We build production lines for suppliers of car chassis parts. Our customers trim pressed subframes and cut openings in them by hand-fed machines, and we want a portal laser cell with a six-axis robot to do it.

1. Volume and price: 60 cells a year, as a middle-priced product. We compete on price with other robot cells, but not with the cheapest.
2. Work: steel subframes of about 1.2 by 2.0 m, 0.35 m high and 35 kg. The beam must reach every point of the upper side from above.
3. Loading: by overhead hoist, at a place outside the guards. Moving a part between there and the robot takes 15 s at most.
4. Position: each part comes back under the robot within 0.5 mm.
5. Tools: the robot carries 20 kg, centred 50 mm in front of an ISO 9409-1-50-4-M6 flange, so that we can fit other heads later.
6. Laser: we supply a 3 kW fibre source and chiller, which stand outside. The fibre's QBH plug is 42 mm across, and the fibre must never bend tighter than 200 mm radius. Nitrogen comes at 15 bar.
7. Space: 7 m wide, 7.5 m long and 2.8 m high with all doors shut, on a level concrete floor. No more than 5 t with the work.
8. Supply: 400 V three-phase.
9. Safety: guards to ISO 13857, and a restart only from outside. The arm must hold when power fails, and each joint must be releasable by hand control to free a trapped person. The customer provides a laser-tight room.
10. Service: a failed robot motor is changed with the robot still in its place in the cell.
11. Surroundings: metal dust and spatter, 10 to 35 °C.

# The design

**What the brief comes down to**

The farthest corner of the part lies √(0.6² + 1.0²) = 1.17 m from its middle. The tool's weight acts 50 mm beyond the flange. The fibre's plug and bend radius rule out many cable routes before any drive is chosen.

**Reaching the part, and getting it in and out**

1. *The arm hangs from the middle of a fixed portal.* A pedestal beside the part would have its axis about 0.5 m from the near edge. The far corner would then be √(1.7² + 1.0²) = 1.97 m away. The arm reaches 215 + 820 + 710 = 1,745 mm to the wrist centre, so the pedestal loses. From above, the shoulder is 1.45 m over the floor. The worst corner, 0.97 m out and 1.02 m down, asks for 1.41 m between shoulder and wrist, of 1.53 m available.

2. *The part moves, not the portal.* A travelling portal would carry tonnes of steel, the arm and its supply lines. A table carries the fixture and 35 kg of work. It runs 4.44 m between buffers. At the front buffer its rear edge is 0.63 m outside the light curtain, open to the hoist. A second table would save laser time, but at more cost and floor than the brief supports.

3. *One rail guides.* The right wheels have 53.12 mm treads on a 53 mm rail head. The left ones have 59 mm, so an error of up to 3 mm in the rails' gauge can't jam the table. A 20 mm shot bolt locks it lengthwise. Wheel play, bolt play and the resulting skew add up to about ±0.2 mm at the far edge of the part, before bearing play.

4. *Rack and pinion drive.* The 54 Nm gearbox on a 39 mm pitch radius gives 1.38 kN. The 3.76 m from work to loading takes 12.5 s at 0.3 m/s.

**A beam that doesn't twist**

5. The beam is a closed box, 600 x 400 x 8 mm. An arm reaching along the rails twists it, and an open I-section is weak in torsion. At the shoulder's 2.7 kNm peak the box turns 1.35 kNm x 2.34 m / GJ = 0.05 mrad. That is 0.08 mm at 1.7 m, ignoring the beam's openings. The legs are 300 x 200 x 8 tube and run up to the cap plates. Twelve M20 screws hold each end of the beam. I estimate the first sway mode at about 27 Hz, to be tested.

**Six axes, with the cables inside**

6. The motors of J2 and J3 lie beside their joints and drive by toothed belts. A motor on the joint's own axis would block the reducer's bore, and the leads would hang in the spatter. J1 and J4 use spur gears for the same reason. J5 has a belt so that its motor can lie inside the forearm. J6 is driven directly.

7. Torque needed with 20 kg, against what the motor gives before losses and what the reducer is rated for:
   - J1 carries no weight. With about 165 kg m² stretched out (estimate), 1,000 Nm reaches 170°/s in 0.5 s. Motor 9.5 x 2.2 x 55 = 1,150 Nm; reducer 1,250.
   - J2: 20 x 9.81 x 1.70 = 334 Nm for the tool, about 930 with the links (estimate). Motor 9.5 x 36/28 x 110 = 1,340; reducer 1,100.
   - J3: 173 Nm for the tool, about 290 with the links (estimate). Motor 586; reducer 420.
   - J4 and J5: 33 Nm for the tool, about 41 with the head. Motors 102 each; reducers 99 and 82.
   - J6: rated 35 Nm, which lets 20 kg sit 0.18 m off the axis. Motor 51; reducer 44.

8. Base, turret and upper arm are ductile iron, for stiffness near the root. Elbow, forearm and wrist are aluminium A356, because their weight loads J2 and J3.

**The fibre stays outside the arm**

9. Its 42 mm plug doesn't pass the 36 mm pipes in the big reducers, and the harness inside turns on radii far below 200 mm. So the fibre, water and gas lines run round a sprung retractor of 210 mm radius behind the beam, then through two hinged eyes to a clamp on the forearm. The eyes open, so the lines are laid in with their plugs on.

**Stopping, holding and freeing**

10. Fence and light curtains close the cell, but only the room holds the beam. A reset on the console would stand inside that guard, so the only reset is outside the room's door. A kit for the door comes with each cell and plugs into the right column: a coded switch, and a station with reset and key switch. Opening the door or taking out the key stops arm and laser. The loader takes the key in, and without it the reset is dead. Every motor has a spring-applied brake. Six sunk buttons in the arm's base release the arm's six one by one, live only while the console's key is turned. The brakes need 24 V to open, so a battery unit in the cabinet feeds the buttons and the safety controller for half an hour after the mains fails. One brake, controller and curtains draw 0.9 + 0.5 + 0.8 = 2.2 A, which takes 1.1 of its 3 Ah.

**Making 60 a year**

- Frame and fence: sawn tube and cut plate, welded. The arm's seat on the beam is milled flat.
- Cladding: 1.5 to 3 mm sheet, laser-cut and mostly bent.
- Arm links and belt covers: sand castings with draft and 2 to 3 mm of machining stock. Sixty sets don't pay for dies; milling from solid would waste most of the block.
- Elbow and side covers: sintered PA12, with no tooling.
- Gears: 16MnCr5, hobbed and case-hardened. Pipes, axles, wheels, trunnion and tool flange: turned.
- Bought: motors, reducers, belts, rails, rack, gearmotor, optics, cabinet, control gear, curtains. The retractor is bought too, but its back plate and saddle are shaped to this beam, so it must be ordered specially.

**Cables**

Power and encoder leads climb the right column, run inside the beam to its middle and plug in above the arm. Inside the arm they pass the hollow reducers and are tied to shelves over the J2 and J3 belts. The table's leads lie in a floor trough and wind onto a spring reel.

**Assembly and service**

1. Weld columns and beam; anchor the columns, bolt on the beam.
2. Fit cabinet, retractor and cladding, leaving the roof open.
3. Build the arm from the base outward, raise it onto two locating pins and four M20 bolts, and plug it in through the manhole. Lay in the fibre, then close the roof.
4. Lay rails and rack; set on table and fixture.
5. Stand fence and console, fit the kit to the room's door, set the axes to their zero marks, test the stops.

The J1 motor lifts out through the beam. J2, J3 and J5 motors come out under covers.

**Check against the brief**

The model below still lacks the door kit, but for its socket and leads, and the cooling unit, sleeve and wiper that point 11 asks for, which hold up its release.

1. Volume: no process needs dies; the hours per cell must be summed to show 60 a year. Price: not costed; to be done before release.
2. Reach: the arm is long enough, 1.41 of 1.53 m. Whether collisions and the fibre's limits on the axes leave every point open is to be tested with real programs.
3. Loading: 12.5 s plus ramps. Under 1.38 kN even 1 t gains 0.3 m/s in 0.22 s, so with ramps and bolt it stays under 13 of 15 s, met. But each pass trips the curtain and needs a reset, and the laser idles while one part is changed. The loading place is outside the fence but inside the room, which must be the guard, so "outside the guards" is missed there; the door's interlock keeps arm and laser stopped during loading. This stays open: the buyer must be asked, or the room's wall, with a laser-tight gate for the table, must part loading place and cell.
4. Position: about ±0.2 mm from the table, and up to ±0.25 mm at the far corner from the part's play on its 15.8 mm pins. That leaves 0.05 mm for bearing play, to be worked out before release and tested; if it's more, the pins must fit closer.
5. Tool: flange met; 20 kg is within every drive's rating, with link weights still to be confirmed.
6. Laser: the gas valve is rated 25 bar and the fitting 20; hose, cover glass and nozzle joints work at 15 and are to be tested with water at 1.43 x 15 = 21.5 bar. The lenses' rating for 3 kW isn't shown; their maker must give it. The retractor keeps 210 mm; the free loop at the wrist is to be tested, and it limits J1 and J4 to J6 in use.
7. Space: 6.30 x 6.81 x 2.50 m of 7 x 7.5 x 2.8, met. Mass: estimated 3.8 t; a piece-by-piece sum comes nearer 4.3 t, of 5 t allowed. To be weighed.
8. Supply: drives and power supply are rated for 400 V, met.
9. Guards: missed by the cell alone. The fence's mesh ends 0.93 m above the floor, where ISO 13857 asks for further measures below 1.4 m, and the curtains, 0.93 m high, can be reached over. The mesh's 95 x 29 mm slots and the 110 mm gaps beside the columns call for 850 mm to the arm, and its permitted zone leaves 460. Mesh of any height lets the beam through, so the room must be the guard, and the kit on its door stops arm and laser. Restart from outside: met once the kit is in the model, since the only reset is outside that door and dead without its key, at the cost of a walk for each part. Joint release: met, in a power failure for the half hour that the battery unit gives. Any freed joint but J1 can fall, so the arm must be held first. Holding: the brakes' torque isn't given, and J2's must be at least 930 / (36/28 x 110) = 6.6 Nm, to be tested; the J2, J3 and J5 brakes act through belts, so a broken belt lets that joint fall. At the joints' peaks the belts pull about half their rated tension at most (J2: 670 of 1,300 N). The manual has them changed every two years, and the arm propped before anyone works under it.
10. Service: met, with the arm propped first, since each brake leaves with its motor, and with more work at two joints. J4 needs the forearm off, since its 70.5 mm pinion doesn't pass the motor's 50 mm seat; J6 needs the head, flange and reducer off.
11. Surroundings: missed. The sealed cabinet runs about 350 W / (3.5 m² x 5.5) = 18 K over the air round it, so 53 °C or more on a hot day. Servo drives usually give full load only up to 40 to 50 °C, so the cabinet must get a sealed cooling unit for at least 350 W; where it fits and how its heat leaves the column are to be worked out. To be tested. Dust and spatter: the cabinet is IP54, but fibre and hoses hang in the open; they need a spatter-proof sleeve, and the rack a wiper, neither yet in the model.

design.py (build123d, millimetres) builds the pieces and their assembly, and ends with product, the parts list, where each made piece names the folder of its shop programs. Part 1 of 6:

FILE: design.py
"""Portal laser cell: a clad steel portal, an inverted six-axis arm with a fibre-laser head, a shuttle table on rails, and a fence."""

import functools
import math
from bisect import bisect
from itertools import accumulate
from types import SimpleNamespace as Sizes

from build123d import *


# ---------------------------------------------------------------- portal
HEIGHT, HALF_WIDTH, HALF_SPAN, HALF_DEPTH = 2500, 2965, 2090, 600
COLUMN_W = HALF_WIDTH - HALF_SPAN
SKIN, SOFFIT_Z, BEND_R = 2, 1992, 3  # inside radius of bends, in thicknesses
# Mesh, cladding and frame plates are brush-deburred before their coat; their edges are drawn square
EDGE_BREAK = 0.5  # on doors, deck and fixture plate, which hands meet in use
FOOT_T, FOOT_X, FOOT_HALF = 30, (1860, 3150), 800
FOOT_WINDOWS = [(2750, 260, 900), (2340, 200, 380)]  # middle, width and length of the grouting windows
ANCHOR_X, ANCHOR_Y, ANCHOR_D = (2200, 2480), (-470, -190, 190, 470), 24
LEG_W, LEG, LEG_WALL, LEG_X, LEG_Y = 300, 200, 8, 2340, 330  # the section's wide side lies along the beam
TIE_HALF, TIE_Z = LEG_Y - LEG / 2, 1000
GUSSET_W, GUSSET_H, GUSSET_T = 60, 300, 12
GIRDER_W, GIRDER_H, GIRDER_WALL, GIRDER_HALF = 600, 400, 8, 2490
OUTRIGGER, OUTRIGGER_WALL, OUTRIGGER_L = 50, 3, 1180
OUTRIGGER_X, SIDE_OUTRIGGER_X, OUTRIGGER_HOLES = (340, 1230, 2010), 2118, (200, 565)
GIRDER_Z = SOFFIT_Z + 2 * SKIN + OUTRIGGER
JOINT_W, JOINT_L, CAP_T, END_PLATE_T = 300, 780, 25, 20
CAP_LAND = 10  # round the legs, for their fillets
JOINT_BOLTS = [(x, y) for x in range(-125, 126, 50) for y in (-350, 350)]
LEG_TOP = GIRDER_Z - END_PLATE_T - CAP_T
WEB_Y, HAND_HOLE, HAND_HOLE_X, MANHOLE = 280, 220, range(-1800, 1801, 600), ((-100, 200), 130)
DIAPHRAGM_T, DIAPHRAGM_HOLE, DIAPHRAGM_X = 6, 200, (300, GIRDER_HALF - 20)
MOTOR_WAY, CONNECTOR_H, CONNECTOR_SCREWS = ((-22, 137), 57), 28, [(0, -68), (0, 68)]  # the J1 motor lifts out through pad, girder and roof
PAD_L, PAD_W, PAD_T, PAD_FIELD, PAD_RECESS, PAD_DOWEL_DEPTH = 560, 440, 50, (480, 380), 2, 22
PAD_TOOLING = [(x, y) for x in (-262, 262) for y in (-150, 150)]
MOUNT_Z = GIRDER_Z - PAD_T + PAD_RECESS

# ---------------------------------------------------------------- cladding
RETURN, LIP, LIP_HOLE, FASCIA_RETURN, FASCIA_FLANGE = 100, 30, 18, 60, 2060
MITRE_RUN, FASCIA_H = 815, HEIGHT - SOFFIT_Z - 2 * SKIN
MITRE = math.atan2(FASCIA_H, MITRE_RUN)
MITRE_SCREWS, FACE_SCREWS, SIDE_SCREWS = (170, 510, 850), (80, 440, 800), (-400, 0, 400)
SIDE_HALF, SOFFIT_NOTCH, FIBRE_HOLE = 499, (245, 195), (190, -350)
GROMMET_D, SMALL_GROMMET_D, GROMMET_AT = 36, 10, (2420, 72)
GLAND_D, GLAND_L, INLET_AT = 32, 30, (2700, 72)
FIBRE_GLAND_D, FIBRE_INLET_AT, FIBRE_GROMMET_D, FIBRE_R = 63, (2700, 130), 60, 210  # the fibre's plug, 42 across, passes gland and grommet; the bundle's bend keeps the fibre over R200
FIBRE_LINES = [(8, (14, 0)), (4, (0, 14)), (4, (0, -14)), (6, (-14, 0))]  # fibre, water and gas in the gland's insert
DANCER_AT, RETRACTOR_L, RETRACTOR_SCREWS = (800, 0), 1350, [(x, z) for x in (200, 1000) for z in (-165, 165)]  # from the middle of the rear web
DANCER_LEAN = 30  # its lower edge stands off the web, so that sheave and lines pass between the outriggers
DANCER_OUT, DANCER_RISE = FIBRE_R * math.sin(math.radians(DANCER_LEAN)), FIBRE_R * math.cos(math.radians(DANCER_LEAN))
RETRACTOR_HOLE = 7  # ISO 273 coarse for M6, since these screws stand far apart
PANEL_T, PANEL_SLOPE, PANEL_BEVEL = 1.5, 8, 36
PANEL_RIDGE_X, PANEL_OUTER_X, PANEL_Z, PANEL_TOP = 2275, 2905, 200, (1940, 2320)
NOTCH_X, NOTCH_INNER_Z, NOTCH_OUTER_Z = 2560, (860, 1445), (700, 1650)
SPACER_D, LONG_SPACERS, SHORT_SPACERS = 25, [(2400, z) for z in (400, 1150, 1850)], [(2750, z) for z in (450, 1950)]
TRIM_T, TRIM_X, TRIM_FOOT_Z = 3, (2125, 2152), 1650
TRIM_STUDS = [(2138, 1720), (2200, 1975), (2530, 2175), (2850, 2375)]
DOOR_Y, DOOR_Z, DOOR_RIB, DOOR_RIB_L, DOOR_RIB_Y = (-512, 464), (38, 2496), 25, 2300, 280
DOOR_STOP, DOOR_STOP_Y = (100, 50), -475
HINGE_AXIS, HINGE_Z, DOOR_OPEN = (HALF_WIDTH + 8, DOOR_Y[1] + 6), (400, 1270, 2140), 186
DOOR_POST, DOOR_POST_WALL, DOOR_POST_TOP, STAY_Z, STAY_T, STAY_ROOT = 50, 3, 2490, 1950, 10, 160  # the doors hang on posts of the frame
LATCH_Y, LATCH_Z, LATCH_SCREWS = -410, 1285, (-60, -120)
LATCH_CAM, CAM_W, CAM_T, CAM_Z = 108, 32, 5, -2 * SKIN - 0.5
BUTTON_Y, BUTTON_Z, BUTTON_HOLE, SWITCH_PLATE = 157, (497, 547), 22.5, (85, 165, 548)
GEAR_PLATE_HALF, GEAR_PLATE_Z, GEAR_PLATE_T, GEAR_PLATE_SCREWS = 415, (500, 1750), 3, (550, 1125, 1700)
CABINET_HALF, CABINET_Z, CABINET_DEPTH, CABINET_WALL, CABINET_RIM, CABINET_BOSS = 435, (380, 1880), 330, 1.5, 14, 14
CABINET_DOOR_T, CABINET_HINGE, CABINET_HINGE_Z, CABINET_OPEN = 20, (-CABINET_HALF - 6, CABINET_DEPTH + 6), (560, 1700), 109
DUCT_X, DUCT_Z, ENTRY = 2670, GIRDER_Z + GIRDER_H / 2, (270, 44)  # the cables' way up the columns and along the beam, and the cabinet's entries
PLATE_RAIL, LUG_T, EARTH_LUG_L = (40, 12), 3, 20
PLATE_EARTH, FACE_EARTH, DOOR_EARTH = [(110, z) for z in (570, 545, 520)], (2860, 560), (420, 560)
ISOLATOR_AT, SOCKETS_AT, VALVE_AT, VALVE_SCREWS = (2780, 1400), [(2560, 300), (2630, 300), (2700, 300)], (2840, 500), (-35, 35)  # on the columns' backs
CONTROL_GEAR = {  # width, height, depth, height above the floor, places across the plate
    "Main axis drive": (100, 250, 200, 1450, (-240, -130, -20)),
    "Small axis drive": (55, 170, 170, 1450, (70, 135, 200, 265)),
    "Height controller": (55, 170, 120, 1450, (380,)),
    "Motion controller": (200, 160, 120, 1000, (-180,)),
    "Safety controller": (90, 110, 115, 1000, (40,)),
    "Power supply": (85, 125, 125, 1000, (200,)),
    "Contactor": (55, 95, 100, 700, (-120, -40)),
    "Main switch": (72, 95, 90, 700, (200,)),
    "Battery unit": (130, 145, 125, 1000, (325,)),
}

# ---------------------------------------------------------------- fence
POST, POST_WALL, POST_H, POST_FOOT, POST_FOOT_T, POST_ANCHORS = 80, 3, 1000, 160, 10, 120
FENCE_X, GATE_X, FENCE_FRONT_Y, FENCE_NEAR_Y, FENCE_REAR_Y = 2360, 830, -2040, 920, 1850
MESH_Z, MESH_T, MESH_ROWS, BRICK, MESH_WEB, MESH_RIM = 100, 2, 24, (100, 34), 5, 8
CURTAIN_Z, CURTAIN_W, CURTAIN_DEPTH, CURTAIN_CAP = (100, 925), 50, 62, 22
FRONT_INFILL, REAR_INFILL = 90, 260  # behind the posts beside the columns; they leave slots of 110 and 20
CONSOLE_AT, CONSOLE_Z, CONSOLE_W, CONSOLE_DEPTH = (-1900, -4700), (690, 990), 80, 60  # at the loading place, out of reach of table and cell
CONSOLE_SCREWS, CONSOLE_STOP_Z, CONSOLE_BUTTON_Z, CONSOLE_KEY_Z = [(0, 702), (0, 978)], 935, (835, 790), 745  # table in, table out

# ---------------------------------------------------------------- rails, table, fixture
RAIL_X, RAIL_Y = 720, (-4835, 1765)
RAIL_H, RAIL_FOOT, RAIL_HEAD, RAIL_HEAD_H, RAIL_WEB = 115, 90, 53, 32, 10  # S24, DIN 5901
STOP_L, STOP_W, STOP_H, STOP_INSET, STOP_SCREWS, STOP_CHAMFER, BUFFER_D, BUFFER_L = 130, 50, 70, 75, 28, 8, 50, 40
WHEEL_D, TREAD_D, WHEEL_W, WHEEL_Y = 90, 56, 92, 870
GUIDE_TREAD, FLOATING_TREAD = RAIL_HEAD + 0.12, RAIL_HEAD + 6  # the right rail guides, and locates the locked table sideways; the left wheels take up the error of the gauge
AXLE_Z = RAIL_H + TREAD_D / 2
AXLE_D, WHEEL_BEARING, BEARING_GAP, AXLE_COLLAR, AXLE_SPIGOT = 20, (20, 42, 12), 64, 26, 28  # 6004 bearings
WHEEL_BORE, WHEEL_SPACER = 36, (25, 21)
DECK_HALF_W, DECK_HALF_L, DECK_T, DECK_Z = 660, 1085, 10, 178
BAR_W, BAR_H, CROSS_WALL, CROSS_Y = 30, 50, 3, (-1060, -560, 0, 560, 1060)
STOP_Y = (RAIL_Y[0] + STOP_INSET, RAIL_Y[1] - STOP_INSET)
STOP_REACH = STOP_L / 2 + BUFFER_L + TREAD_D / 2 + WHEEL_Y
TRAVEL = (STOP_Y[0] + STOP_REACH, STOP_Y[1] - STOP_REACH)
RACK_MODULE, RACK_W, RACK_X, RACK_TEETH, TABLE_TEETH = 3, 30, 630, (-402, 85), 26
DRIVE_Y, DRIVE_Z = 350, RACK_W - RACK_MODULE + RACK_MODULE * TABLE_TEETH / 2
RACK_SCREWS, RACK_SCREW_Z, RACK_ANGLE, RACK_ANGLE_L, RACK_ANCHOR = range(-3750, 751, 500), 11, (60, 30, 5), 50, 47  # an M8 anchor's washer and nut stay 6 clear of the drive bracket's path
GUARD_R, GUARD_WALL, GUARD_SCREWS = 49, 3.5, [(-58, 20), (58, 20)]
REEL_AT, REEL_D, REEL_H, REEL_CIRCLE, REEL_OUTLET, TRAIL_X = (400, 810), 300, 120, 330, (180, 65), 500
TROUGH, TROUGH_Y, TRAIL_Z = (60, 15, 1.5), (-2800, 1830), 6  # beside the rack, under the gearmotor's path
BRACKET_X, BRACKET_T, BRACKET_Y, BRACKET_Z = 582, 12, (100, 460), 14
LOCK_Y, LOCK_Z, LOCK_PIN, LOCK_STROKE, SOCKET_L, SOCKET_W, SOCKET_H, SOCKET_SCREWS = 180, 58, 20, 25, 60, 110, 40, 42
FIXTURE_T, FIXTURE_HALF_W, FIXTURE_HALF_L, WAIST_HALF_W, WAIST_HALF_L = 20, 565, 1075, 325, 370
FIXTURE_Z = DECK_Z + FIXTURE_T
FIXTURE_SLOTS, SLOT_W = [(-710, 790), (-420, 290), (0, 290), (420, 290), (710, 790)], 70
FIXTURE_SCREWS, FIXTURE_PINS = [(x, y) for x in (-220, 220) for y in (-900, 200, 900)], [(0, -860), (0, 860)]
DIAMOND_SHANK, DIAMOND_H = (12, 9), 12  # DIN 6321 C 20 x 12
HANDLE_SPAN, HANDLE_H = 240, 65
HANDLES = [(0, y, 0) for y in (-1005, 1005)] + [(x, y, 90) for x in (-505, 505) for y in (-745, 745)]
TALL_POST, SHORT_POST, REST_PAD = (177, [(-434, -861), (-300, 840)]), (100, [(-265, -320)]), (40, [(320, -970), (340, 965)])
SUPPORT_D, SUPPORT_FOOT, SUPPORT_FOOT_T, REST_PAD_D, LOCATOR_D, LOCATOR_H = 45, 90, 12, 110, 16, 15
BRIDGE_AT, BRIDGE_L, BRIDGE_W, BRIDGE_H, BRIDGE_WINDOW, BRIDGE_SCREWS = (-384, -470), 140, 50, 75, (70, 52), 52

TURRET_DROP, SHOULDER, UPPER_ARM_L, FOREARM_L, WRIST_L = 348, (-215, -200), 820, 710, 120
POSE = Sizes(j1=28, j2=8.5, j3=122, j4=38, j5=41, j6=143)

# ---------------------------------------------------------------- arm: bought drive units
FRAME_100 = Sizes(side=100, pilot=95, circle=115, screw=6, shaft=24, reach=40, key=8, key_h=3, flange=10, corners=132, body=96, brake_d=88, brake=44, cap=76, encoder=30, socket=20)
FRAME_60 = Sizes(side=60, pilot=50, circle=70, screw=4, shaft=14, reach=30, key=5, key_h=2, flange=7, corners=78, body=62, brake_d=52, brake=24, cap=44, encoder=20, socket=11)
MOTOR_3KW, MOTOR_1500W, MOTOR_400W, MOTOR_200W = (FRAME_100, 214), (FRAME_100, 198), (FRAME_60, 114), (FRAME_60, 97)
CYCLO_1 = Sizes(d=220, pilot=190, circle=205, screw=8, count=10, start=18, long=65, out=160, out_circle=120, out_screw=8, out_count=18, stub=8, ratio=55)
CYCLO_2 = Sizes(d=200, pilot=170, circle=185, screw=8, count=12, start=15, long=58, out=150, out_circle=112, out_screw=10, out_count=12, stub=28, ratio=110)
CYCLO_3 = Sizes(d=160, pilot=135, circle=147, screw=6, count=12, start=0, long=48, out=118, out_circle=90, out_screw=8, out_count=8, stub=28, ratio=95)
CYCLO_FLANGE, CYCLO_SPIGOT, OUTPUT_RECESS, OUTPUT_GRIP, HUB_BORE = 20, 6, 4, 14, 66
INPUT_D, INPUT_BORE, INPUT_CIRCLE, INPUT_PILOT = 58, 42, 50, 3  # each input's ground end centres its gear or pulley
BIG_PIPE, SMALL_PIPE = Sizes(d=40, bore=36, flange=62, circle=52, t=4), Sizes(d=30, bore=26, flange=50, circle=41, t=4)
PIPE_LONG, PIPE_SHORT, PIPE_J4, PIPE_MOUTH, CLAMP_T, PIPE_RING_Z = 120, 110, 82, 0.8, 6, -5
J1_SEAL, J4_SEAL, O_RING, O_RING_Z = (40, 52, 7), (30, 40, 7), 2, {1: -3, 4: 5}  # DIN 3760 shaft seals; cord and place of the reducers' O-rings
WAVE_4 = Sizes(case=104, case_l=24, case_circle=88, flange=142, flange_t=12, long=38, circle=128, count=12, input=46, bore=32, input_circle=39, stub=18, ratio=50)
WAVE_5 = Sizes(size=25, torque=82, peak=178, flange=107, flange_t=6, circle=96, body=86, case_l=28, out=72, long=32, generator=56, out_circle=38, out_screw=5, spigot=0, ratio=80)
WAVE_6 = Sizes(size=20, torque=44, peak=96, flange=92, flange_t=6, circle=82, body=72, case_l=28, out=60, long=32, generator=44, out_circle=48, out_screw=4, spigot=3, ratio=80)
J5_SCREWS, J6_SCREWS = ([(w.circle / 2 * math.cos(math.radians(a + b)), w.circle / 2 * math.sin(math.radians(a + b))) for a in range(0, 360, 90) for b in (-10, 10)] for w in (WAVE_5, WAVE_6))
J1_GEARS, J4_GEARS = Sizes(module=2, pinion=25, wheel=55, face=20), Sizes(module=1.5, pinion=45, wheel=72, face=12)
J1_CENTRES, J4_CENTRES = (g.module * (g.pinion + g.wheel) / 2 for g in (J1_GEARS, J4_GEARS))
HTD_8M, HTD_5M = Sizes(pitch=8, line=0.69, groove=2.4, width=20, face=28, back=2.3), Sizes(pitch=5, line=0.57, groove=1.5, width=9, face=12, back=2.2)
MOTOR_TEETH, INPUT_TEETH, WRIST_TEETH, PULLEY_SUNK = 28, 36, 28, 5  # at the joints' peaks the belts pull 670 N (J2), 290 N (J3) and 120 N (J5)
BIG_PLATE, SMALL_PLATE = Sizes(d=138, t=8, circle=120, screw=6, slide=3), Sizes(d=100, t=5, circle=84, screw=4, slide=3)
CHEEK_T, PLATE_FLOOR, BELT_FLOOR, PULLEY_BORE, HARNESS_HOLE = 36, 18, 26, 100, 36  # from the reducer's seat outward
COVER_H, COVER_WALL, COVER_EDGE, COVER_GRIP = 52, 4.5, 14, 36
SHELF_D, SHELF_L, SHELF_HALF, SHELF_T = 90, 84, 28, 3  # the harness's shelf under each belt cover, from the middle of its round end
PILLAR_AF, PILLAR_H, PILLAR_THREAD, PILLARS = 7, 38, 8, [(78, v) for v in (-22, 22)]
CABLE_TIE, CABLE_TIES = Sizes(wide=4.8, t=1.2, half=17, high=12.6, hole=6), [(30, 0), (60, 0)]
STOCK, DRAFT = 3, math.tan(math.radians(1.2))  # machining stock and draft of the castings

# ---------------------------------------------------------------- arm: base (z down from its mounting face)
BASE_FLANGE, BASE_FLANGE_T, BASE_BOLTS, BASE_DOWELS, BASE_PIN_H = 360, 30, 300, 168, 18
BASE_TOOLING, BASE_CLAMPS = [(x, y) for x in (-90, 90) for y in (-168, 168)], (2, 4, 5, 7)
BASE_R, BASE_WALL, BASE_SKIRT, NECK_R, NECK_END, NECK_BORE = 157, 11, 323, 122, 345, 224
BOX_X, BOX_HALF, BOX_KNEE, BOX_END, BOX_BACK = 229, 117, 208, 273, 204
BOX_WINDOW, BOX_MIDDLE, BOX_PLATE, BOX_PLATE_T = (150, 120), -118, (196, 160), 3
BOX_SCREWS = [(u, v) for u in (-87, 87) for v in (-68, 0, 68)]
BOX_PLUGS, BOX_PLUG_Z = (150, 182), -248  # two blanking screws in the box's near side
BASE_FLOOR, J1_MOTOR_SEAT, J1_GEAR_ROOF, J1_GEAR_ROOM, J1_PINION_BORE, GREASE_Z = 262, 236, 250, 122, 60, 268
J1_SEAT = TURRET_DROP + OUTPUT_RECESS - CYCLO_1.long
BOARD_L, BOARD_W, BOARD_HOLES, BOARD_STANDOFF = 130, 80, [(u, v) for u in (-60, 0, 60) for v in (-35, 35)], 12
BRAKE_BUTTONS, BOARD_PLUGS = [(u, 20) for u in range(-45, 46, 18)], [(-30, -31), (30, -31)]
CELL_AT, CELL_PEGS = (-9.5, 5), [(-23.24, -6), (23.24, 6)]  # Keystone 2460 holder for an AA cell

# ---------------------------------------------------------------- arm: turret (origin on J1, in its top face)
TURRET_X, TURRET_Z, TURRET_Y, TURRET_WALL, TURRET_ROOF = (-130, 158), (-138, -3), (-122, 112), 9, 21
TURRET_BOSS, TURRET_FLOOR, J2_SEAT, J2_MOTOR, J2_HARNESS = 190, -141, -103, (-36, -86), (52, -92)
COUPLING_X, COUPLING_HALF, COUPLING_H, COUPLING_SCREWS = (85, 145), 28, 54, [(100, -23), (100, 23)]  # from the J2 motor along its belt
KIDNEY_TOP, KIDNEY_WAIST, SHOULDER_R = ((-12, -90), 89), ((-85, -118), 86), 100
KIDNEY_SCREWS = [(-258, -126), (-110, -50), (46, -140), (-141, -243)]
TURRET_TOOLING_Y, TURRET_TOOLING_Z, TURRET_DRAIN = [(98, -36), (98, -92)], [(120, -30), (120, 30), (-112, 30)], [(-68, -180)]
TOOLING_D, DRAIN_MOUTH, DRAIN_SUNK = 7, 20, 9
TURRET_SPOT_D, TURRET_SPOTS = 12, [(-111, TURRET_TOOLING_Z[2:]), (-121, TURRET_TOOLING_Z[:2])]  # spot faces in the sloping underside: level and places
BIG_CAP, SMALL_CAP, CAP_SHEET = Sizes(d=166, circle=154, opening=138, screw=5), Sizes(d=128, circle=117, opening=106, screw=4), 2
TURRET_HATCH = (0, -71)

# ---------------------------------------------------------------- arm: upper arm (origin on J2, x toward J3)
UPPER_ARM_ROWS = [(0, -38, 74, -80, 80, 4, 0), (110, -42, 76, -74, 74, 4, 0), (250, -48, 76, -74, 74, 4, 0), (330, -64, 76, -77, 77, 4, 0), (400, -104, 78, -80, 80, 4, 0),
                  (460, -134, 79, -79, 79, 4.5, 0), (560, -136, 79, -78, 78, 4.5, 0), (640, -136, 79, -77, 77, 4.5, 0)]
UPPER_ARM_WALL, UPPER_ARM_END, HUB_R, HUB_FAR = 7, (26, "flat"), 97, 88
HUB_NEAR = J2_SEAT + CYCLO_2.long - OUTPUT_RECESS
J3_SEAT, J3_MOTOR, J3_HARNESS, J3_SHELF = -114, (515, 0), (602, 0), (735, 0)
ARM_COVER_X, ARM_COVER_HALF, ELBOW_R = 432, 82, 86
ARM_COVER_SCREWS = [(x, z) for x in (568, 802) for z in (-71, 71)]
ARM_LUG = [(150, -41, -71, 13), (255, -34, -58, 13)]  # the tapering lug on its lower edge: x, side, underside, corner radius
ARM_TOOLING, ARM_DRAINS = [(170, -45), (170, 45)], [(700, -64), (700, 64)]
ARM_HATCH, ARM_HATCH_Y, ARM_HATCH_DEPTH = (465, 0), 83, 23  # over the J3 motor's plugs

# ---------------------------------------------------------------- arm: elbow (origin on J3, x along the forearm)
ELBOW_HALF = -(J3_SEAT + CYCLO_3.long - OUTPUT_RECESS)
ELBOW_X, ELBOW_Z, ELBOW_CORNER, ELBOW_WALL, J4_MOTOR_SEAT, VENT_X = 72, (-150, 98), 24, 7, 62, -58
ELBOW_COVER_ROWS = [(0, -147, 97, 68), (26, -130, 96, 66), (52, -92, 92, 60), (66, -58, 62, 50), (75, 0, 36, 34)]  # depth, z from, z to, half width
ELBOW_COVER_SCREWS = [(y, z) for y in (-52, 52) for z in (-130, 80)]
ELBOW_WELL, ELBOW_NOTCH_Z, ELBOW_NOTCH_ANGLE = 9, 43, 50  # the screws' wells; the two deep ones are open to their corners above that level
GEAR_CASE_Z, GEAR_CASE_T, GEAR_ROOM, GEAR_CASE_BOSS, GEAR_CASE_BOSS_D = (-140, 92), 32, 23, 19, 134  # the J4 output's screws pass 2 over the boss
GEAR_CASE_SCREWS = [(y, z) for y in (-54, 54) for z in (-122, -70, 76)]
GEAR_CASE_DOWELS, J4_GREASE_Z = [(-54, -96), (30, 76)], 12
J4_SEAT = ELBOW_X + GEAR_CASE_T
J4_OUTPUT = J4_SEAT + WAVE_4.long

# ---------------------------------------------------------------- arm: forearm (the elbow's origin), wrist (origin on J5), head
FOREARM_START, FOREARM_WALL = 127, 6
FOREARM_ROWS = [(FOREARM_START - STOCK, 81, 81, 2), (150, 81, 81, 2), (180, 66, 66, 2), (220, 53, 53, 2), (262, 48, 48, 2), (302, 54, 55, 2.4), (345, 66, 70, 4), (399, 64, 68, 4.5)]  # x, half y, half z, n
WRIST_BOX_X, WRIST_BOX_Y, WRIST_BOX_Z, FORK_GAP, FORK_R = (389, 580), 68, 73, 51, 58
J5_MOTOR_X, J5_PLATE_FLOOR, FOREARM_WINDOW = 479, 7, (460, 110, 84)
HOSE_CLAMP_X, HOSE_CLAMP_BOSS = 315, 26
WRIST_LOOP = [(590, 210, -70), (690, 375, -335), (605, 240, -605), (580, -75, -575)]  # 1600 of free fibre from the clamp to the head keep its bends over R200
SIDE_COVER_H, PRINT_WALL, SIDE_COVER_SCREWS = 28, 3, [(x, z) for x, half in ((404, 60), (568, 60), (665, 47)) for z in (-half, half)]
SEAM = (2, 0.8)  # width and depth of the line between box and fork
WRIST_R, WRIST_HALF, NOSE_R, NOSE_X, WRIST_ROOM = 50, 48, 48, 62, (36, 33)
WRIST_BEARING, TRUNNION = (50, 65, 7), Sizes(flange=84, t=5, circle=72, pilot=56, bore=38, shoulder=54)  # 61810 bearing
J6_PLATE_T, FLANGE_T, J6_DOWEL, J6_DOWEL_DEPTH, J6_DOWELS = 10, 14, 4, 6, [(0, -41), (0, 41)]
ISO_FLANGE = Sizes(d=63, pilot=31.5, circle=50, screw=6, pin=6)  # ISO 9409-1-50-4-M6
HEAD_BRACKET, HEAD_BRACKET_T, SLIDE_SCREWS = (72, -92, 66), 10, [(y, z) for y in (-29, 29) for z in (-80, 55)]
SLIDE_T, CARRIAGE_T, LIFT = 28, 8, 10
HEAD_SIDE, HEAD_Z, HEAD_SCREWS, CAP_CIRCLE = 60, (-90, 50), [(y, z) for y in (-22, 22) for z in (-25, 25)], 60
LENS_D, LENS_T, FOCUS_Z, GLASS_T, GLASS_Z, HEAD_JOINT, GAS_Z, BEAM_BORE = 30, 5.5, -27, 5, -62, -55, -72, 16
SQUEEZED = 0.8 * O_RING
GLASS_SEAT = GLASS_Z - SQUEEZED
FOCUS_BORE, FOCUS_CELL, FOCUS_TRAVEL, FOCUS_SLIDER, FOCUS_SCREWS = 33, (9, 4), 8, (22, 42, 2), [(-4.5, 0), (4.5, 0)]  # the focus lens slides in its cell's bore; the cell's length under and over the lens
COLLIMATOR_Z, COLLIMATOR_BORE, COLLIMATOR_D, COLLIMATOR_CELL = 11, 37, 36, (3, 3.5)  # 0.5 of shift moves the beam 1.3 in the nozzle
FOCUS_SCREW_Z, FOCUS_FLOOR, SOCKET_SPIGOT = FOCUS_Z - FOCUS_CELL[0] / 2, FOCUS_Z - FOCUS_CELL[0] - FOCUS_TRAVEL - 1, 3
COLLIMATOR_SEAT, COLLIMATOR_TOP, CENTRING_Z = COLLIMATOR_Z - COLLIMATOR_CELL[0], COLLIMATOR_Z + LENS_T + COLLIMATOR_CELL[1], COLLIMATOR_Z + 3
SPACER_OUTSIDE, SPACER_BORE, SPACER_L = COLLIMATOR_D, 30, HEAD_Z[1] - SOCKET_SPIGOT - COLLIMATOR_TOP - 0.1
HOLDER_NECK, HOLDER_RING_ROOM, HOLDER_STUB, WATER_Y, WATER_Z = 17.6, 3, 12, 17, 72
RING_LEAD, RING_LEAD_ANGLE, HOLDER_TAPPED = 1.2, 20, 14.5  # the lead-in for the holder's O-ring, ISO 3601-2
RING_BORE, RING_DEPTH = HOLDER_NECK + 2 * SQUEEZED, RING_LEAD + HOLDER_RING_ROOM
RING_MOUTH = RING_BORE + 2 * RING_LEAD * math.tan(math.radians(RING_LEAD_ANGLE))
AMPLIFIER, AMPLIFIER_SCREWS = (48, 40, 12), [(-18, 0), (18, 0)]
BEAM_X = HEAD_BRACKET_T + SLIDE_T + CARRIAGE_T + HEAD_SIDE / 2
HOLDER_L, CERAMIC_L, NOZZLE_L = 58, 14, 18
TIP_Z = HEAD_Z[0] - HOLDER_L - CERAMIC_L - NOZZLE_L

# ---------------------------------------------------------------- screws
PITCH = {3: 0.5, 4: 0.7, 5: 0.8, 6: 1, 8: 1.25, 10: 1.5, 12: 1.75, 20: 2.5}
CLEAR = {3: 3.4, 4: 4.5, 5: 5.5, 6: 6.6, 8: 9, 10: 11, 12: 13.5, 20: 22}
HEAD_D = {3: 5.5, 4: 7, 5: 8.5, 6: 10, 8: 13, 10: 16, 12: 18, 20: 30}
COUNTERBORE = {3: 6.5, 4: 8, 5: 10, 6: 11, 8: 15, 10: 18, 12: 20, 20: 36}
KEY_AF = {3: 2.5, 4: 3, 5: 4, 6: 5, 8: 6, 10: 8, 12: 10, 20: 17}
FIT, BIG_FIT = 0.04, 0.15  # play of a pilot in a bored seat and in a large milled one, taken off the spigot
BEARING_GRIP, DOWEL_GRIP = 0.02, 0.03  # interference of a bearing's seat, and of a dowel's reamed hole
RELIEVED_PIN = Sizes(d=6, shank=8, head=8, land=1, relief=4.8, lead=2)  # the second locator of gear case and head bracket
RIVET_NUT = {5: (7, 12), 6: (9, 15)}  # hole and length

X, Y, Z = Vector(1, 0, 0), Vector(0, 1, 0), Vector(0, 0, 1)
UP, DOWN = (Align.CENTER, Align.CENTER, Align.MIN), (Align.CENTER, Align.CENTER, Align.MAX)
CUT, CENTRE, FLIP, HALF_TURN = Mode.SUBTRACT, [(0, 0)], Rot(180, 0, 0), Rot(0, 0, 180)


# ================================================================ patterns and features
def facing(at, normal, x=None):
    """A place at that point whose z is the normal."""
    return Plane(at, x_dir=x or (Y if abs(Vector(normal).X) > 0.99 else X), z_dir=normal).location


def level(z):
    return Pos(0, 0, z)


def near(y):
    """The plane at y that looks toward -y; its points are (x, z)."""
    return facing((0, y, 0), -Y)


def ring(d, count, start=0):
    return [(d / 2 * math.cos(a), d / 2 * math.sin(a)) for a in (math.radians(start + 360 * k / count) for k in range(count))]


def square(side):
    return [(u, v) for u in (-side / 2, side / 2) for v in (-side / 2, side / 2)]


def on(place, points):
    return [place * Pos(u, v) for u, v in points]


def turned_over(points):
    return [(u, -v) for u, v in points]


def post(place, d, high, points=CENTRE):
    """Round bosses that rise from the place."""
    with Locations(*on(place, points)):
        Cylinder(d / 2, high, align=UP)


def drill(place, d, deep, points=CENTRE):
    """Holes that go down from the place."""
    with Locations(*on(place, points)):
        Cylinder(d / 2, deep, align=DOWN, mode=CUT)


def clear(place, d, high, points=CENTRE):
    """Spot faces: what stands above the place is taken away."""
    with Locations(*on(place, points)):
        Cylinder(d / 2, high, align=UP, mode=CUT)


def tap(place, size, deep, points=CENTRE):
    """Blind tapped holes, drilled three pitches deeper than the thread."""
    drill(place, size, deep, points)
    drill(place, size - PITCH[size], deep + 3 * PITCH[size], points)


def seat(place, d, deep, lead=0.5):
    """A bore with a lead-in chamfer."""
    drill(place, d, deep)
    with Locations(place):
        Cone(d / 2 - 0.2, d / 2 + lead, lead + 0.2, align=DOWN, mode=CUT)


def block(x, y, z, mode=Mode.ADD):
    """A box between two values on each axis."""
    with Locations((min(x), min(y), min(z))):
        Box(abs(x[1] - x[0]), abs(y[1] - y[0]), abs(z[1] - z[0]), align=Align.MIN, mode=mode)


def spin(profile, mode=Mode.ADD):
    """Revolves (diameter, z) points about z."""
    revolve(Face(Wire.make_polygon([(d / 2, 0, z) for d, z in profile])), Axis.Z, mode=mode)


def sleeve(outside, bore, z0, z1):
    spin([(bore, z0), (outside, z0), (outside, z1), (bore, z1)])


def outline(points, radius=0, holes=()):
    """A polygon with rounded corners and (diameter, points) holes."""
    area = sum(a[0] * b[1] - a[1] * b[0] for a, b in zip(points, [*points[1:], points[0]]))
    with BuildSketch() as sketch:
        Polygon(*(points if area > 0 else points[::-1]), align=None)
        if radius:
            fillet(sketch.vertices(), radius)
        for d, spots in holes:
            with Locations(*spots):
                Circle(d / 2, mode=CUT)
    return sketch.sketch


def oblong(x, y, radius=0, holes=()):
    return outline([(x[0], y[0]), (x[1], y[0]), (x[1], y[1]), (x[0], y[1])], radius, holes)


def both(half):
    return -half, half


def disc(d, at=(0, 0), holes=()):
    with BuildSketch() as sketch:
        with Locations(at):
            Circle(d / 2)
        for hole, spots in holes:
            with Locations(*spots):
                Circle(hole / 2, mode=CUT)
    return sketch.sketch


def round_hull(a, ra, b, rb):
    """Two circles and the tangents between them."""
    a, b = Vector(a), Vector(b)
    way, lean = (b - a).normalized(), math.degrees(math.acos((ra - rb) / (b - a).length))
    left, right = way.rotate(Axis.Z, lean), way.rotate(Axis.Z, -lean)
    with BuildSketch() as sketch:
        with BuildLine():
            ThreePointArc(a + left * ra, a - way * ra, a + right * ra)
            Line(a + right * ra, b + right * rb)
            ThreePointArc(b + right * rb, b + way * rb, b + left * rb)
            Line(b + left * rb, a + left * ra)
        make_face()
    return sketch.sketch


def plate(sketch, thickness):
    with BuildPart() as part:
        extrude(sketch, thickness, dir=Z)
    return part.part


def broken_plate(sketch, thickness, sides=(-1,)):
    """A plate whose rim is chamfered on top (-1) or underneath (0)."""
    with BuildPart() as part:
        extrude(sketch, thickness, dir=Z)
        chamfer([e for k in sides for e in part.faces().sort_by(Axis.Z)[k].outer_wire().edges()], EDGE_BREAK)
    return part.part


def tube(w, h, wall, z0, z1):
    """A length of hollow section along z."""
    with BuildPart() as part:
        with BuildSketch(Plane.XY.offset(z0)):
            RectangleRounded(w, h, 2 * wall)
            RectangleRounded(w - 2 * wall, h - 2 * wall, wall, mode=CUT)
        extrude(amount=z1 - z0)
    return part.part


def flap(start, end, angle, high, holes=(), trim=(0, 0)):
    """A flange on the edge from start to end (clockwise round the sheet); high is one height or one for each end, holes are (along, out)."""
    long = math.dist(start, end)
    h0, h1 = high if isinstance(high, tuple) else (high, high)
    shape = outline([(0, 0), (long, 0), (long - trim[1], h1), (trim[0], h0)], holes=[(CLEAR[6], holes)] if holes else ())
    return Sizes(start=Vector(start), way=(Vector(end) - Vector(start)).normalized(), long=long, angle=angle, shape=shape)


def folded(sheet):
    """A sheet with its flanges."""
    t, r = sheet.t, BEND_R * sheet.t
    with BuildPart() as part:
        extrude(sheet.face, t, dir=Z)
        for f in sheet.flaps:
            hinge = Axis(f.start + Z * (t + r if f.angle > 0 else -r), f.way if f.angle > 0 else -f.way)
            end = f.start + f.way * f.long
            revolve(Face(Wire.make_polygon([f.start, end, end + Z * t, f.start + Z * t])), hinge, abs(f.angle))
            flat = Solid.extrude(f.shape.face(), Z * t).moved(facing(f.start, Z, f.way))
            add(flat.rotate(hinge, abs(f.angle)))
    return part.part


def gear_outline(module, teeth):
    """Involute teeth at 20 degrees with 0.06 modules of backlash, one tooth on +x."""
    pitch, pressure = module * teeth / 2, math.radians(20)
    base, root, tip = pitch * math.cos(pressure), pitch - 1.25 * module, pitch + module
    involute = lambda r: math.tan(a := math.acos(min(base / r, 1))) - a
    half = lambda r: (math.pi / 2 - 0.06) / teeth + involute(pitch) - involute(r)
    polar = lambda r, a: Vector(r * math.cos(a), r * math.sin(a))
    radii, step, edges = [root + (tip - root) * k / 5 for k in range(6)], 2 * math.pi / teeth, []
    for a in (k * step for k in range(teeth)):
        edges += [Edge.make_spline([polar(r, a - half(r)) for r in radii]),
                  Edge.make_three_point_arc(polar(tip, a - half(tip)), polar(tip, a), polar(tip, a + half(tip))),
                  Edge.make_spline([polar(r, a + half(r)) for r in radii[::-1]]),
                  Edge.make_three_point_arc(polar(root, a + half(root)), polar(root, a + step / 2), polar(root, a + step - half(root)))]
    return Face(Wire(edges))


# ================================================================ sculpted bodies
def section(x, y0, y1, z0, z1, n, mid, slope):
    """The outline across X at x; n is 2 for an ellipse, 6 nearly square. Both halves lean in from mid by slope, the draft."""
    y, half, edges = (y0 + y1) / 2, (y1 - y0) / 2, []
    for high in (z1 - mid, z0 - mid):
        lean = min(slope * abs(high), 0.6 * half)
        turns = [k * math.pi / 400 for k in range(401)]
        rise = [abs(math.sin(t)) ** (2 / n) if 0 < k < 400 else 0 for k, t in enumerate(turns)]
        fine = [Vector(x, y + (half - lean * r) * math.copysign(abs(math.cos(t)) ** (2 / n), math.cos(t)), mid + high * r) for t, r in zip(turns, rise)]
        run = [0, *accumulate((b - a).length for a, b in zip(fine, fine[1:]))]
        spots = [(bisect(run, s := run[-1] * k / 12) - 1, s) for k in range(1, 12)]
        points = [fine[0], *(fine[i] + (fine[i + 1] - fine[i]) * ((s - run[i]) / (run[i + 1] - run[i])) for i, s in spots), fine[-1]]
        ways = [Vector(0, -lean, way * high).normalized() * (run[-1] / 12) for way in (1, -1)]
        edges.append(Edge.make_spline(points, ways, parameters=list(range(13)), scale=False))
    return Wire(edges)


def rounded_end(row, depth):
    """Rows that close an end flat, with an edge of that radius."""
    x, y0, y1, z0, z1, n, mid = row
    edges = [(f, abs(depth) * (1 - f)) for f in (0.12, 0.2, 0.3, 0.4, 0.5, 0.6, 0.7, 0.8, 0.87, 0.93, 0.97, 0.99, 1)]
    return [(x + depth * (1 - math.sqrt(1 - f * f)), y0 + e, y1 - e, z0 + e, z1 - e, n, mid) for f, e in edges]


def even(rows):
    """Rows at even steps, on curves that pass through the given ones and never overshoot them."""
    steps = [math.hypot(b[0] - a[0], max(abs(v - u) for u, v in zip(a[1:5], b[1:5]))) for a, b in zip(rows, rows[1:])]
    rates = [[(v - u) / h for u, v in zip(a, b)] for a, b, h in zip(rows, rows[1:], steps)]
    slopes = [rates[0], *([2 * p * q / (p + q) if p * q > 0 else 0 for p, q in zip(a, b)] for a, b in zip(rates, rates[1:])), rates[-1]]
    out, count = [], min(max(round(sum(steps) / 15), 20), 40)
    for i in range(count):
        s, k = i * sum(steps) / (count - 1), 0
        while k < len(steps) - 1 and s > steps[k]:
            s, k = s - steps[k], k + 1
        t, h = s / steps[k], steps[k]
        out.append([(1 + 2 * t) * (1 - t) ** 2 * a + t * (1 - t) ** 2 * h * p + t * t * (3 - 2 * t) * b + t * t * (t - 1) * h * q for a, b, p, q in zip(rows[k], rows[k + 1], slopes[k], slopes[k + 1])])
    return out


def body(rows, wall=0, end=None, past=1):
    """A smooth solid along X through rows (x, y0, y1, z0, z1, n, mid); with a wall, the room inside it."""
    if wall:
        slope = lambda k, i: (rows[min(k + 1, len(rows) - 1)][i] - rows[max(k - 1, 0)][i]) / (rows[min(k + 1, len(rows) - 1)][0] - rows[max(k - 1, 0)][0])
        rows = [(r[0], *(r[i] + wall * math.hypot(1, slope(k, i)) * (1 if i % 2 else -1) for i in range(1, 5)), *r[5:]) for k, r in enumerate(rows)]
        rows = [(rows[0][0] - past, *rows[0][1:]), *rows[1:-1], (rows[-1][0] + (-wall if end else past), *rows[-1][1:])]
    rows = even(rows[:-1] + rounded_end(rows[-1], wall - end[0])[::-1] if end else rows)
    pairs = [(rows[max(k - 1, 0)], rows[min(k + 1, len(rows) - 1)]) for k in range(len(rows))]
    steep = [min(math.hypot(1, max(abs(b[1] - a[1]), abs(b[2] - a[2])) / (b[0] - a[0])), 4) for a, b in pairs]
    return Solid.make_loft([section(*r, math.tan(math.radians(1.5)) * s) for r, s in zip(rows, steep)])


def taper(*levels):
    """A solid through (place, sketch) levels, with straight sides."""
    return Solid.make_loft([sketch.face().outer_wire().moved(place) for place, sketch in levels], ruled=True)


def drafted(sketch, y0, y1, half):
    """A sketch in (x, z) drawn out from y0 to y1, with both ends leaning in from the parting at z = 0; they reach y0 and y1 at z = +-half."""
    rise, far = DRAFT * half, 2 * half
    with BuildPart() as part:
        extrude(sketch.moved(near(y0 - rise - 1)), y1 - y0 + 2 * rise + 2, dir=Y)
        with BuildSketch(Plane.YZ):
            add(outline([(y0 - rise, 0), (y0 + rise, -far), (y1 - rise, -far), (y1 + rise, 0), (y1 - rise, far), (y0 + rise, far)]))
        extrude(amount=1000, both=True, mode=Mode.INTERSECT)
    return part.part


def drafted_box(x, y, half, radius):
    """A box about the parting at z = 0, whose sides lean in to x and y at z = +-half."""
    rise = DRAFT * half
    small, large = oblong(x, y, radius), oblong((x[0] - rise, x[1] + rise), (y[0] - rise, y[1] + rise), radius + rise)
    return taper((level(-half), small), (level(0), large), (level(half), small))


# ================================================================ portal frame
def make_foot_plate():
    with BuildPart() as part:
        with BuildSketch():
            add(oblong([x - LEG_X for x in FOOT_X], both(FOOT_HALF), 5))
            for x, wide, long in FOOT_WINDOWS:
                with Locations((x - LEG_X, 0)):
                    RectangleRounded(wide, long, 40, mode=CUT)
        extrude(amount=FOOT_T)
        drill(level(FOOT_T), ANCHOR_D, FOOT_T, [(x - LEG_X, y) for x in ANCHOR_X for y in ANCHOR_Y])
        tap(level(FOOT_T), 6, 12, [(x - LEG_X, y) for x, y in SKIN_FEET])
    return part.part


SKIN_FEET = [(HALF_SPAN + x, y) for y in both(HALF_DEPTH - LIP_HOLE) for x in FACE_SCREWS] + [(HALF_SPAN + LIP_HOLE, y) for y in SIDE_SCREWS]


def make_leg():
    """It runs up to the cap plate, so that the portal's corner is stiff."""
    return tube(LEG_W, LEG, LEG_WALL, 0, LEG_TOP - FOOT_T)


def make_plate_rail():
    return plate(oblong(both(PLATE_RAIL[0] / 2), GEAR_PLATE_Z, 3, [(6, [(0, z) for z in GEAR_PLATE_SCREWS])]), PLATE_RAIL[1])


def make_tie():
    """Between the legs: one at half height, and one as the head tube under the cap plate."""
    with BuildPart() as part:
        add(tube(LEG_W, LEG, LEG_WALL, *both(TIE_HALF)))
        drill(facing((LEG_W / 2, 0, 0), X), TOOLING_D, LEG_WALL + 1)  # vent
    return part.part


def make_gusset():
    return plate(outline([(0, 15), (15, 0), (GUSSET_W, 0), (GUSSET_W, 20), (20, GUSSET_H), (0, GUSSET_H)]), GUSSET_T)


def make_cap_plate():
    return plate(oblong(both(LEG_W / 2 + CAP_LAND), both(LEG_Y + LEG / 2 + CAP_LAND), 10, [(20, JOINT_BOLTS)]), CAP_T)


def make_end_plate():
    return plate(oblong(both(JOINT_W / 2), both(JOINT_L / 2), 10, [(CLEAR[20], JOINT_BOLTS)]), END_PLATE_T)


def windowed(sketch, window):
    with BuildSketch() as cut:
        add(sketch)
        add(oblong(window[0], both(window[1]), 10), mode=CUT)
    return cut.sketch


def make_girder_floor():
    return plate(windowed(oblong(both(GIRDER_HALF), both(GIRDER_W / 2), holes=[(6, CONNECTOR_SCREWS)]), MOTOR_WAY), GIRDER_WALL)


def make_girder_roof():
    return plate(windowed(oblong(both(GIRDER_HALF), both(GIRDER_W / 2)), MANHOLE), GIRDER_WALL)


WEB_SCREWS = [(-x, z) for x, z in RETRACTOR_SCREWS]


def make_girder_web():
    return plate(oblong(both(GIRDER_HALF), both(GIRDER_H / 2 - GIRDER_WALL), holes=[(HAND_HOLE, [(x, 0) for x in HAND_HOLE_X]), (6, WEB_SCREWS)]), GIRDER_WALL)


def make_diaphragm():
    return plate(oblong(both(WEB_Y), both(GIRDER_H / 2 - GIRDER_WALL), 15, [(DIAPHRAGM_HOLE, CENTRE)]), DIAPHRAGM_T)


def pad_blank():
    return windowed(oblong(both(PAD_L / 2), both(PAD_W / 2), 15), MOTOR_WAY)


def pad_field():
    return oblong(both(PAD_FIELD[0] / 2), both(PAD_FIELD[1] / 2), 12)


def make_arm_pad():
    with BuildPart() as part:
        extrude(pad_blank(), PAD_T, dir=Z)
        extrude(pad_field().moved(level(PAD_T)), -PAD_RECESS, mode=CUT)
        drill(level(PAD_T), 20, PAD_T, square(BASE_BOLTS))
        drill(level(PAD_T - PAD_RECESS), 12 - DOWEL_GRIP, PAD_DOWEL_DEPTH, [(0, y) for y in both(BASE_DOWELS)])
        drill(level(PAD_T), TOOLING_D, PAD_T, PAD_TOOLING)
    return part.part


def make_outrigger():
    with BuildPart() as part:
        add(tube(OUTRIGGER, OUTRIGGER, OUTRIGGER_WALL, *both(OUTRIGGER_L / 2)))
        drill(near(-OUTRIGGER / 2), RIVET_NUT[6][0], OUTRIGGER_WALL + 1, [(0, z) for half in OUTRIGGER_HOLES for z in both(half)])
    return part.part


def make_rivet_nut(size):
    """Drawn without the bead that setting raises behind the wall."""
    with BuildPart() as part:
        sleeve(RIVET_NUT[size][0], size, -RIVET_NUT[size][1], 0)
    return part.part


# ================================================================ cladding
BEND = (BEND_R + 1) * SKIN  # from a flange's outer face to where its bend starts
MITRE_WAY, MITRE_UP = Vector(math.cos(MITRE), math.sin(MITRE)), Vector(-math.sin(MITRE), math.cos(MITRE))
MITRE_FLAP = (130, 900)

def column_face_sheet(hand, front):
    """Origin at the column's inner foot corner; hand says to which side the flanges fold."""
    knee, top, right = Vector(0, SOFFIT_Z + SKIN - FOOT_T) - MITRE_UP * BEND, HEIGHT - SKIN - FOOT_T, COLUMN_W - BEND
    low, high = knee + MITRE_WAY * ((BEND - knee.X) / MITRE_WAY.X), knee + MITRE_WAY * ((top - knee.Y) / MITRE_WAY.Y)
    if front:
        holes = [(SMALL_GROMMET_D, [GROMMET_AT]), (CLEAR[6], LONG_SPACERS + SHORT_SPACERS), (CLEAR[5], TRIM_STUDS)]
    else:
        holes = [(GROMMET_D, [GROMMET_AT]), (FIBRE_GLAND_D + 0.5, [FIBRE_INLET_AT]) if hand > 0 else (GLAND_D + 0.5, [INLET_AT])]
        holes += [(CLEAR[5], [(VALVE_AT[0], VALVE_AT[1] + v) for v in VALVE_SCREWS])] if hand > 0 else [(BUTTON_HOLE, [ISOLATOR_AT, *SOCKETS_AT]), (5, [FACE_EARTH])]
    holes = [(d, [(x - HALF_SPAN, z - FOOT_T) for x, z in spots]) for d, spots in holes]
    fold, out = -90 * hand, LIP_HOLE - BEND
    return Sizes(t=SKIN, face=outline([(BEND, BEND), (right, BEND), (right, top), (high.X, top), (BEND, low.Y)], holes=holes), flaps=[
        flap((right - 10, BEND), (BEND + 10, BEND), fold, LIP - BEND, [(right - 10 - x, out) for x in FACE_SCREWS]),
        flap(knee + MITRE_WAY * MITRE_FLAP[0], knee + MITRE_WAY * MITRE_FLAP[1], fold, LIP - BEND, [(s - MITRE_FLAP[0], out) for s in MITRE_SCREWS]),
        flap((right, top), (right, BEND), fold, RETURN - BEND),
        flap((BEND, BEND), (BEND, low.Y - 1), fold, RETURN - BEND)])


def make_front_face_right():
    return folded(column_face_sheet(1, True))


def make_front_face_left():
    return folded(column_face_sheet(-1, True))


def make_rear_face_left():
    return folded(column_face_sheet(1, False))


def make_rear_face_right():
    return folded(column_face_sheet(-1, False))


def fascia_sheet():
    knee = Vector(HALF_SPAN, 0) + MITRE_UP * BEND
    low, high = (knee.X + (y - knee.Y) / math.tan(MITRE) for y in (BEND, FASCIA_H))
    a, b, top, out = knee + MITRE_WAY * MITRE_FLAP[0], knee + MITRE_WAY * MITRE_FLAP[1], FASCIA_H - BEND, HALF_DEPTH - OUTRIGGER_HOLES[1] - BEND
    screws = [x for half in OUTRIGGER_X for x in both(half)]
    half = [(low, BEND), (high, FASCIA_H), (FASCIA_FLANGE + SKIN, FASCIA_H), (FASCIA_FLANGE + SKIN, top)]
    return Sizes(t=SKIN, face=outline(half + [(-x, y) for x, y in half[::-1]]), flaps=[
        flap(b, a, -90, LIP - BEND, [(MITRE_FLAP[1] - s, LIP_HOLE - BEND) for s in MITRE_SCREWS]),
        flap((-a.X, a.Y), (-b.X, b.Y), -90, LIP - BEND, [(s - MITRE_FLAP[0], LIP_HOLE - BEND) for s in MITRE_SCREWS]),
        flap((low, BEND), (-low, BEND), -90, FASCIA_RETURN - BEND, [(low - x, out) for x in screws]),
        flap((-FASCIA_FLANGE, top), (FASCIA_FLANGE, top), -90, FASCIA_RETURN - BEND, [(x + FASCIA_FLANGE, out) for x in screws])])


def make_fascia():
    return folded(fascia_sheet())


def inner_side_sheet():
    half, top, out = SIDE_HALF - BEND, SOFFIT_Z + 2 * SKIN - FOOT_T - BEND, SIDE_OUTRIGGER_X - HALF_SPAN - BEND
    return Sizes(t=SKIN, face=oblong(both(half), (BEND, top), holes=[(BUTTON_HOLE, [(BUTTON_Y, z - FOOT_T) for z in BUTTON_Z])]), flaps=[
        flap((half, BEND), (-half, BEND), 90, LIP - BEND, [(half - y, LIP_HOLE - BEND) for y in SIDE_SCREWS]),
        flap((-half, top), (half, top), 90, out + 12, [(half + y, out) for y in both(OUTRIGGER_HOLES[0])]),
        flap((half, top), (half, BEND), 90, LIP - BEND),
        flap((-half, BEND), (-half, top), 90, LIP - BEND)])


def make_inner_side():
    return folded(inner_side_sheet())


BEAM_SCREWS = [(x, y) for x in OUTRIGGER_X for y in both(OUTRIGGER_HOLES[1])]
SOFFIT_INNER_SCREWS = [(x, y) for x in OUTRIGGER_X for y in both(OUTRIGGER_HOLES[0])]


def make_roof():
    return plate(oblong((0.5, HALF_WIDTH), both(HALF_DEPTH), 2, [(CLEAR[6], BEAM_SCREWS)]), SKIN)


def make_soffit():
    (notch_x, notch_y), end = SOFFIT_NOTCH, HALF_SPAN - 0.5
    half = [(0.5, notch_y), (notch_x, notch_y), (notch_x, -notch_y), (0.5, -notch_y), (0.5, -HALF_DEPTH), (end, -HALF_DEPTH), (end, HALF_DEPTH), (0.5, HALF_DEPTH)]
    return plate(outline(half, 2, [(CLEAR[6], BEAM_SCREWS + SOFFIT_INNER_SCREWS), (FIBRE_GROMMET_D, [FIBRE_HOLE])]), SKIN)


def make_soffit_washer():
    """As thick as the fascias' flanges, which lie between soffit and outriggers at the edges."""
    return plate(disc(22, holes=[(CLEAR[6], CENTRE)]), SKIN)


PANEL_RISE = (PANEL_OUTER_X - PANEL_RIDGE_X) * math.tan(math.radians(PANEL_SLOPE))
PANEL_PITCH = (PANEL_TOP[1] - PANEL_TOP[0]) / (PANEL_OUTER_X - PANEL_RIDGE_X)


def orange_panel_sheet(hand):
    """Origin at the foot of the ridge, x down the main slope. The rims close the gap to the column."""
    slope, bevel, t = math.radians(PANEL_SLOPE), math.radians(PANEL_BEVEL), PANEL_T
    at = lambda x, z: Vector((x - PANEL_RIDGE_X) / math.cos(slope), z - PANEL_Z)
    foot, ridge, tip, heel = at(PANEL_RIDGE_X, PANEL_Z), at(PANEL_RIDGE_X, PANEL_TOP[0]), at(PANEL_OUTER_X, PANEL_TOP[1]), at(PANEL_OUTER_X, PANEL_Z)
    mouth, throat = [at(PANEL_OUTER_X, z) for z in NOTCH_OUTER_Z], [at(NOTCH_X, z) for z in NOTCH_INNER_Z]
    gap = lambda p: (heel.X - p.X) * math.tan(slope) - (BEND_R + 1) * t - TRIM_T
    short = lambda outer, inner, by=120: outer + (inner - outer).normalized() * by
    rim = lambda a, b: flap(a, b, -90 * hand, (gap(a), gap(b)))
    wing = (PANEL_RISE + BEND_R * t * (math.cos(bevel) - math.cos(slope))) / math.sin(bevel) - 4
    return Sizes(t=t, face=outline([(p.X, p.Y) for p in (foot, heel, mouth[0], *throat, mouth[1], tip, ridge)]), flaps=[
        rim(short(mouth[1], throat[1]), short(throat[1], mouth[1], 7)),
        rim(short(throat[0], mouth[0], 7), short(mouth[0], throat[0])),
        rim(short(ridge, tip, 4), short(tip, ridge)),
        rim(short(heel, foot), short(foot, heel, 4)),
        flap(foot, ridge, -(PANEL_SLOPE + PANEL_BEVEL) * hand, wing, trim=(0, wing * math.cos(bevel) * PANEL_PITCH))])


def make_orange_panel_right():
    return folded(orange_panel_sheet(1))


def make_orange_panel_left():
    return folded(orange_panel_sheet(-1))


def make_notch_rim():
    """It closes the throat of the panel's notch, where no brake can reach."""
    return plate(oblong(both((NOTCH_INNER_Z[1] - NOTCH_INNER_Z[0]) / 2), (0, round(spacer_length([(NOTCH_X, 0)]) - TRIM_T))), PANEL_T)


def spacer_length(spots):
    """A hair longer than the gap, so that the panel bears on it for welding."""
    return (PANEL_OUTER_X - spots[0][0]) * math.tan(math.radians(PANEL_SLOPE)) + 0.03


def panel_spacer(spots):
    """It stands on the column's face; its other end is cut to the panel's slope, which falls toward +x."""
    long = spacer_length(spots)
    with BuildPart() as part:
        post(level(0), SPACER_D, long + 2)
        clear(level(long) * Rot(0, PANEL_SLOPE, 0), 2 * SPACER_D, 5)
        tap(FLIP, 6, 12)
    return part.part


def make_long_spacer():
    return panel_spacer(LONG_SPACERS)


def make_short_spacer():
    return panel_spacer(SHORT_SPACERS)


def make_trim():
    upper = lambda x: (x - HALF_SPAN, SOFFIT_Z + SKIN + (x - HALF_SPAN) * math.tan(MITRE) - TRIM_FOOT_Z)
    lower = lambda x: (x - HALF_SPAN, PANEL_TOP[0] + 5 + (x - PANEL_RIDGE_X) * PANEL_PITCH - TRIM_FOOT_Z)
    edge = [upper(TRIM_X[0]), upper(PANEL_OUTER_X), lower(PANEL_OUTER_X), lower(TRIM_X[1]), *((x - HALF_SPAN, 0) for x in TRIM_X[::-1])]
    return plate(outline(edge, 1.5, [(5, [(x - HALF_SPAN, z - TRIM_FOOT_Z) for x, z in TRIM_STUDS])]), TRIM_T)


def door_blank():
    latch = [(BUTTON_HOLE, [(LATCH_Y, LATCH_Z)]), (CLEAR[5], [(LATCH_Y, LATCH_Z + z) for z in LATCH_SCREWS])]
    return oblong(DOOR_Y, DOOR_Z, 3, [*latch, (5, [DOOR_EARTH])])


def make_door():
    return broken_plate(door_blank(), SKIN, (0, -1))


def make_door_rib():
    return tube(DOOR_RIB, DOOR_RIB, 1.5, *both(DOOR_RIB_L / 2))


def make_door_post():
    return tube(DOOR_POST, DOOR_POST, DOOR_POST_WALL, FOOT_T, DOOR_POST_TOP)


def make_door_stay():
    """It ties the door post to the leg, on whose side its origin lies."""
    reach, end, flat = HALF_WIDTH - DOOR_POST - LEG_X - LEG_W / 2, LEG_Y + STAY_ROOT / 2, 2 * DOOR_POST_WALL
    return plate(outline([(0, end - STAY_ROOT), (reach, SIDE_HALF - DOOR_POST + flat), (reach, SIDE_HALF - flat), (0, end)]), STAY_T)


def make_door_stop():
    return plate(oblong((-DOOR_STOP[0], 0), (0, DOOR_STOP[1])), GUSSET_T)


def make_hinge_pin():
    with BuildPart() as part:
        spin([(0, -40), (11, -40), (11, 0), (6.9, 0), (6.9, 28), (5, 30), (0, 30)])
        block((-8, -4), (0, 18), (-40, -1))
    return part.part


def make_hinge_socket():
    with BuildPart() as part:
        spin([(7, 0), (11, 0), (11, 40), (0, 40), (0, 32), (7, 32)])
        block((-6, -4), (-22, 0), (1, 40))
    return part.part


def make_latch_housing():
    with BuildPart() as part:
        extrude(oblong(both(15), (-140, 20), 8), 9)
        drill(level(9), 12, 9)
        post(level(-SKIN), 22, SKIN)
        drill(level(1), 12, 4)
        extrude(outline([(0, 2), (11, 2), (11, -11), (-2, -11), (-2, 0)]).moved(level(3)), 3, mode=CUT)  # the quarter turn
        drill(FLIP, 5, 8, [(0, -z) for z in LATCH_SCREWS])
    return part.part
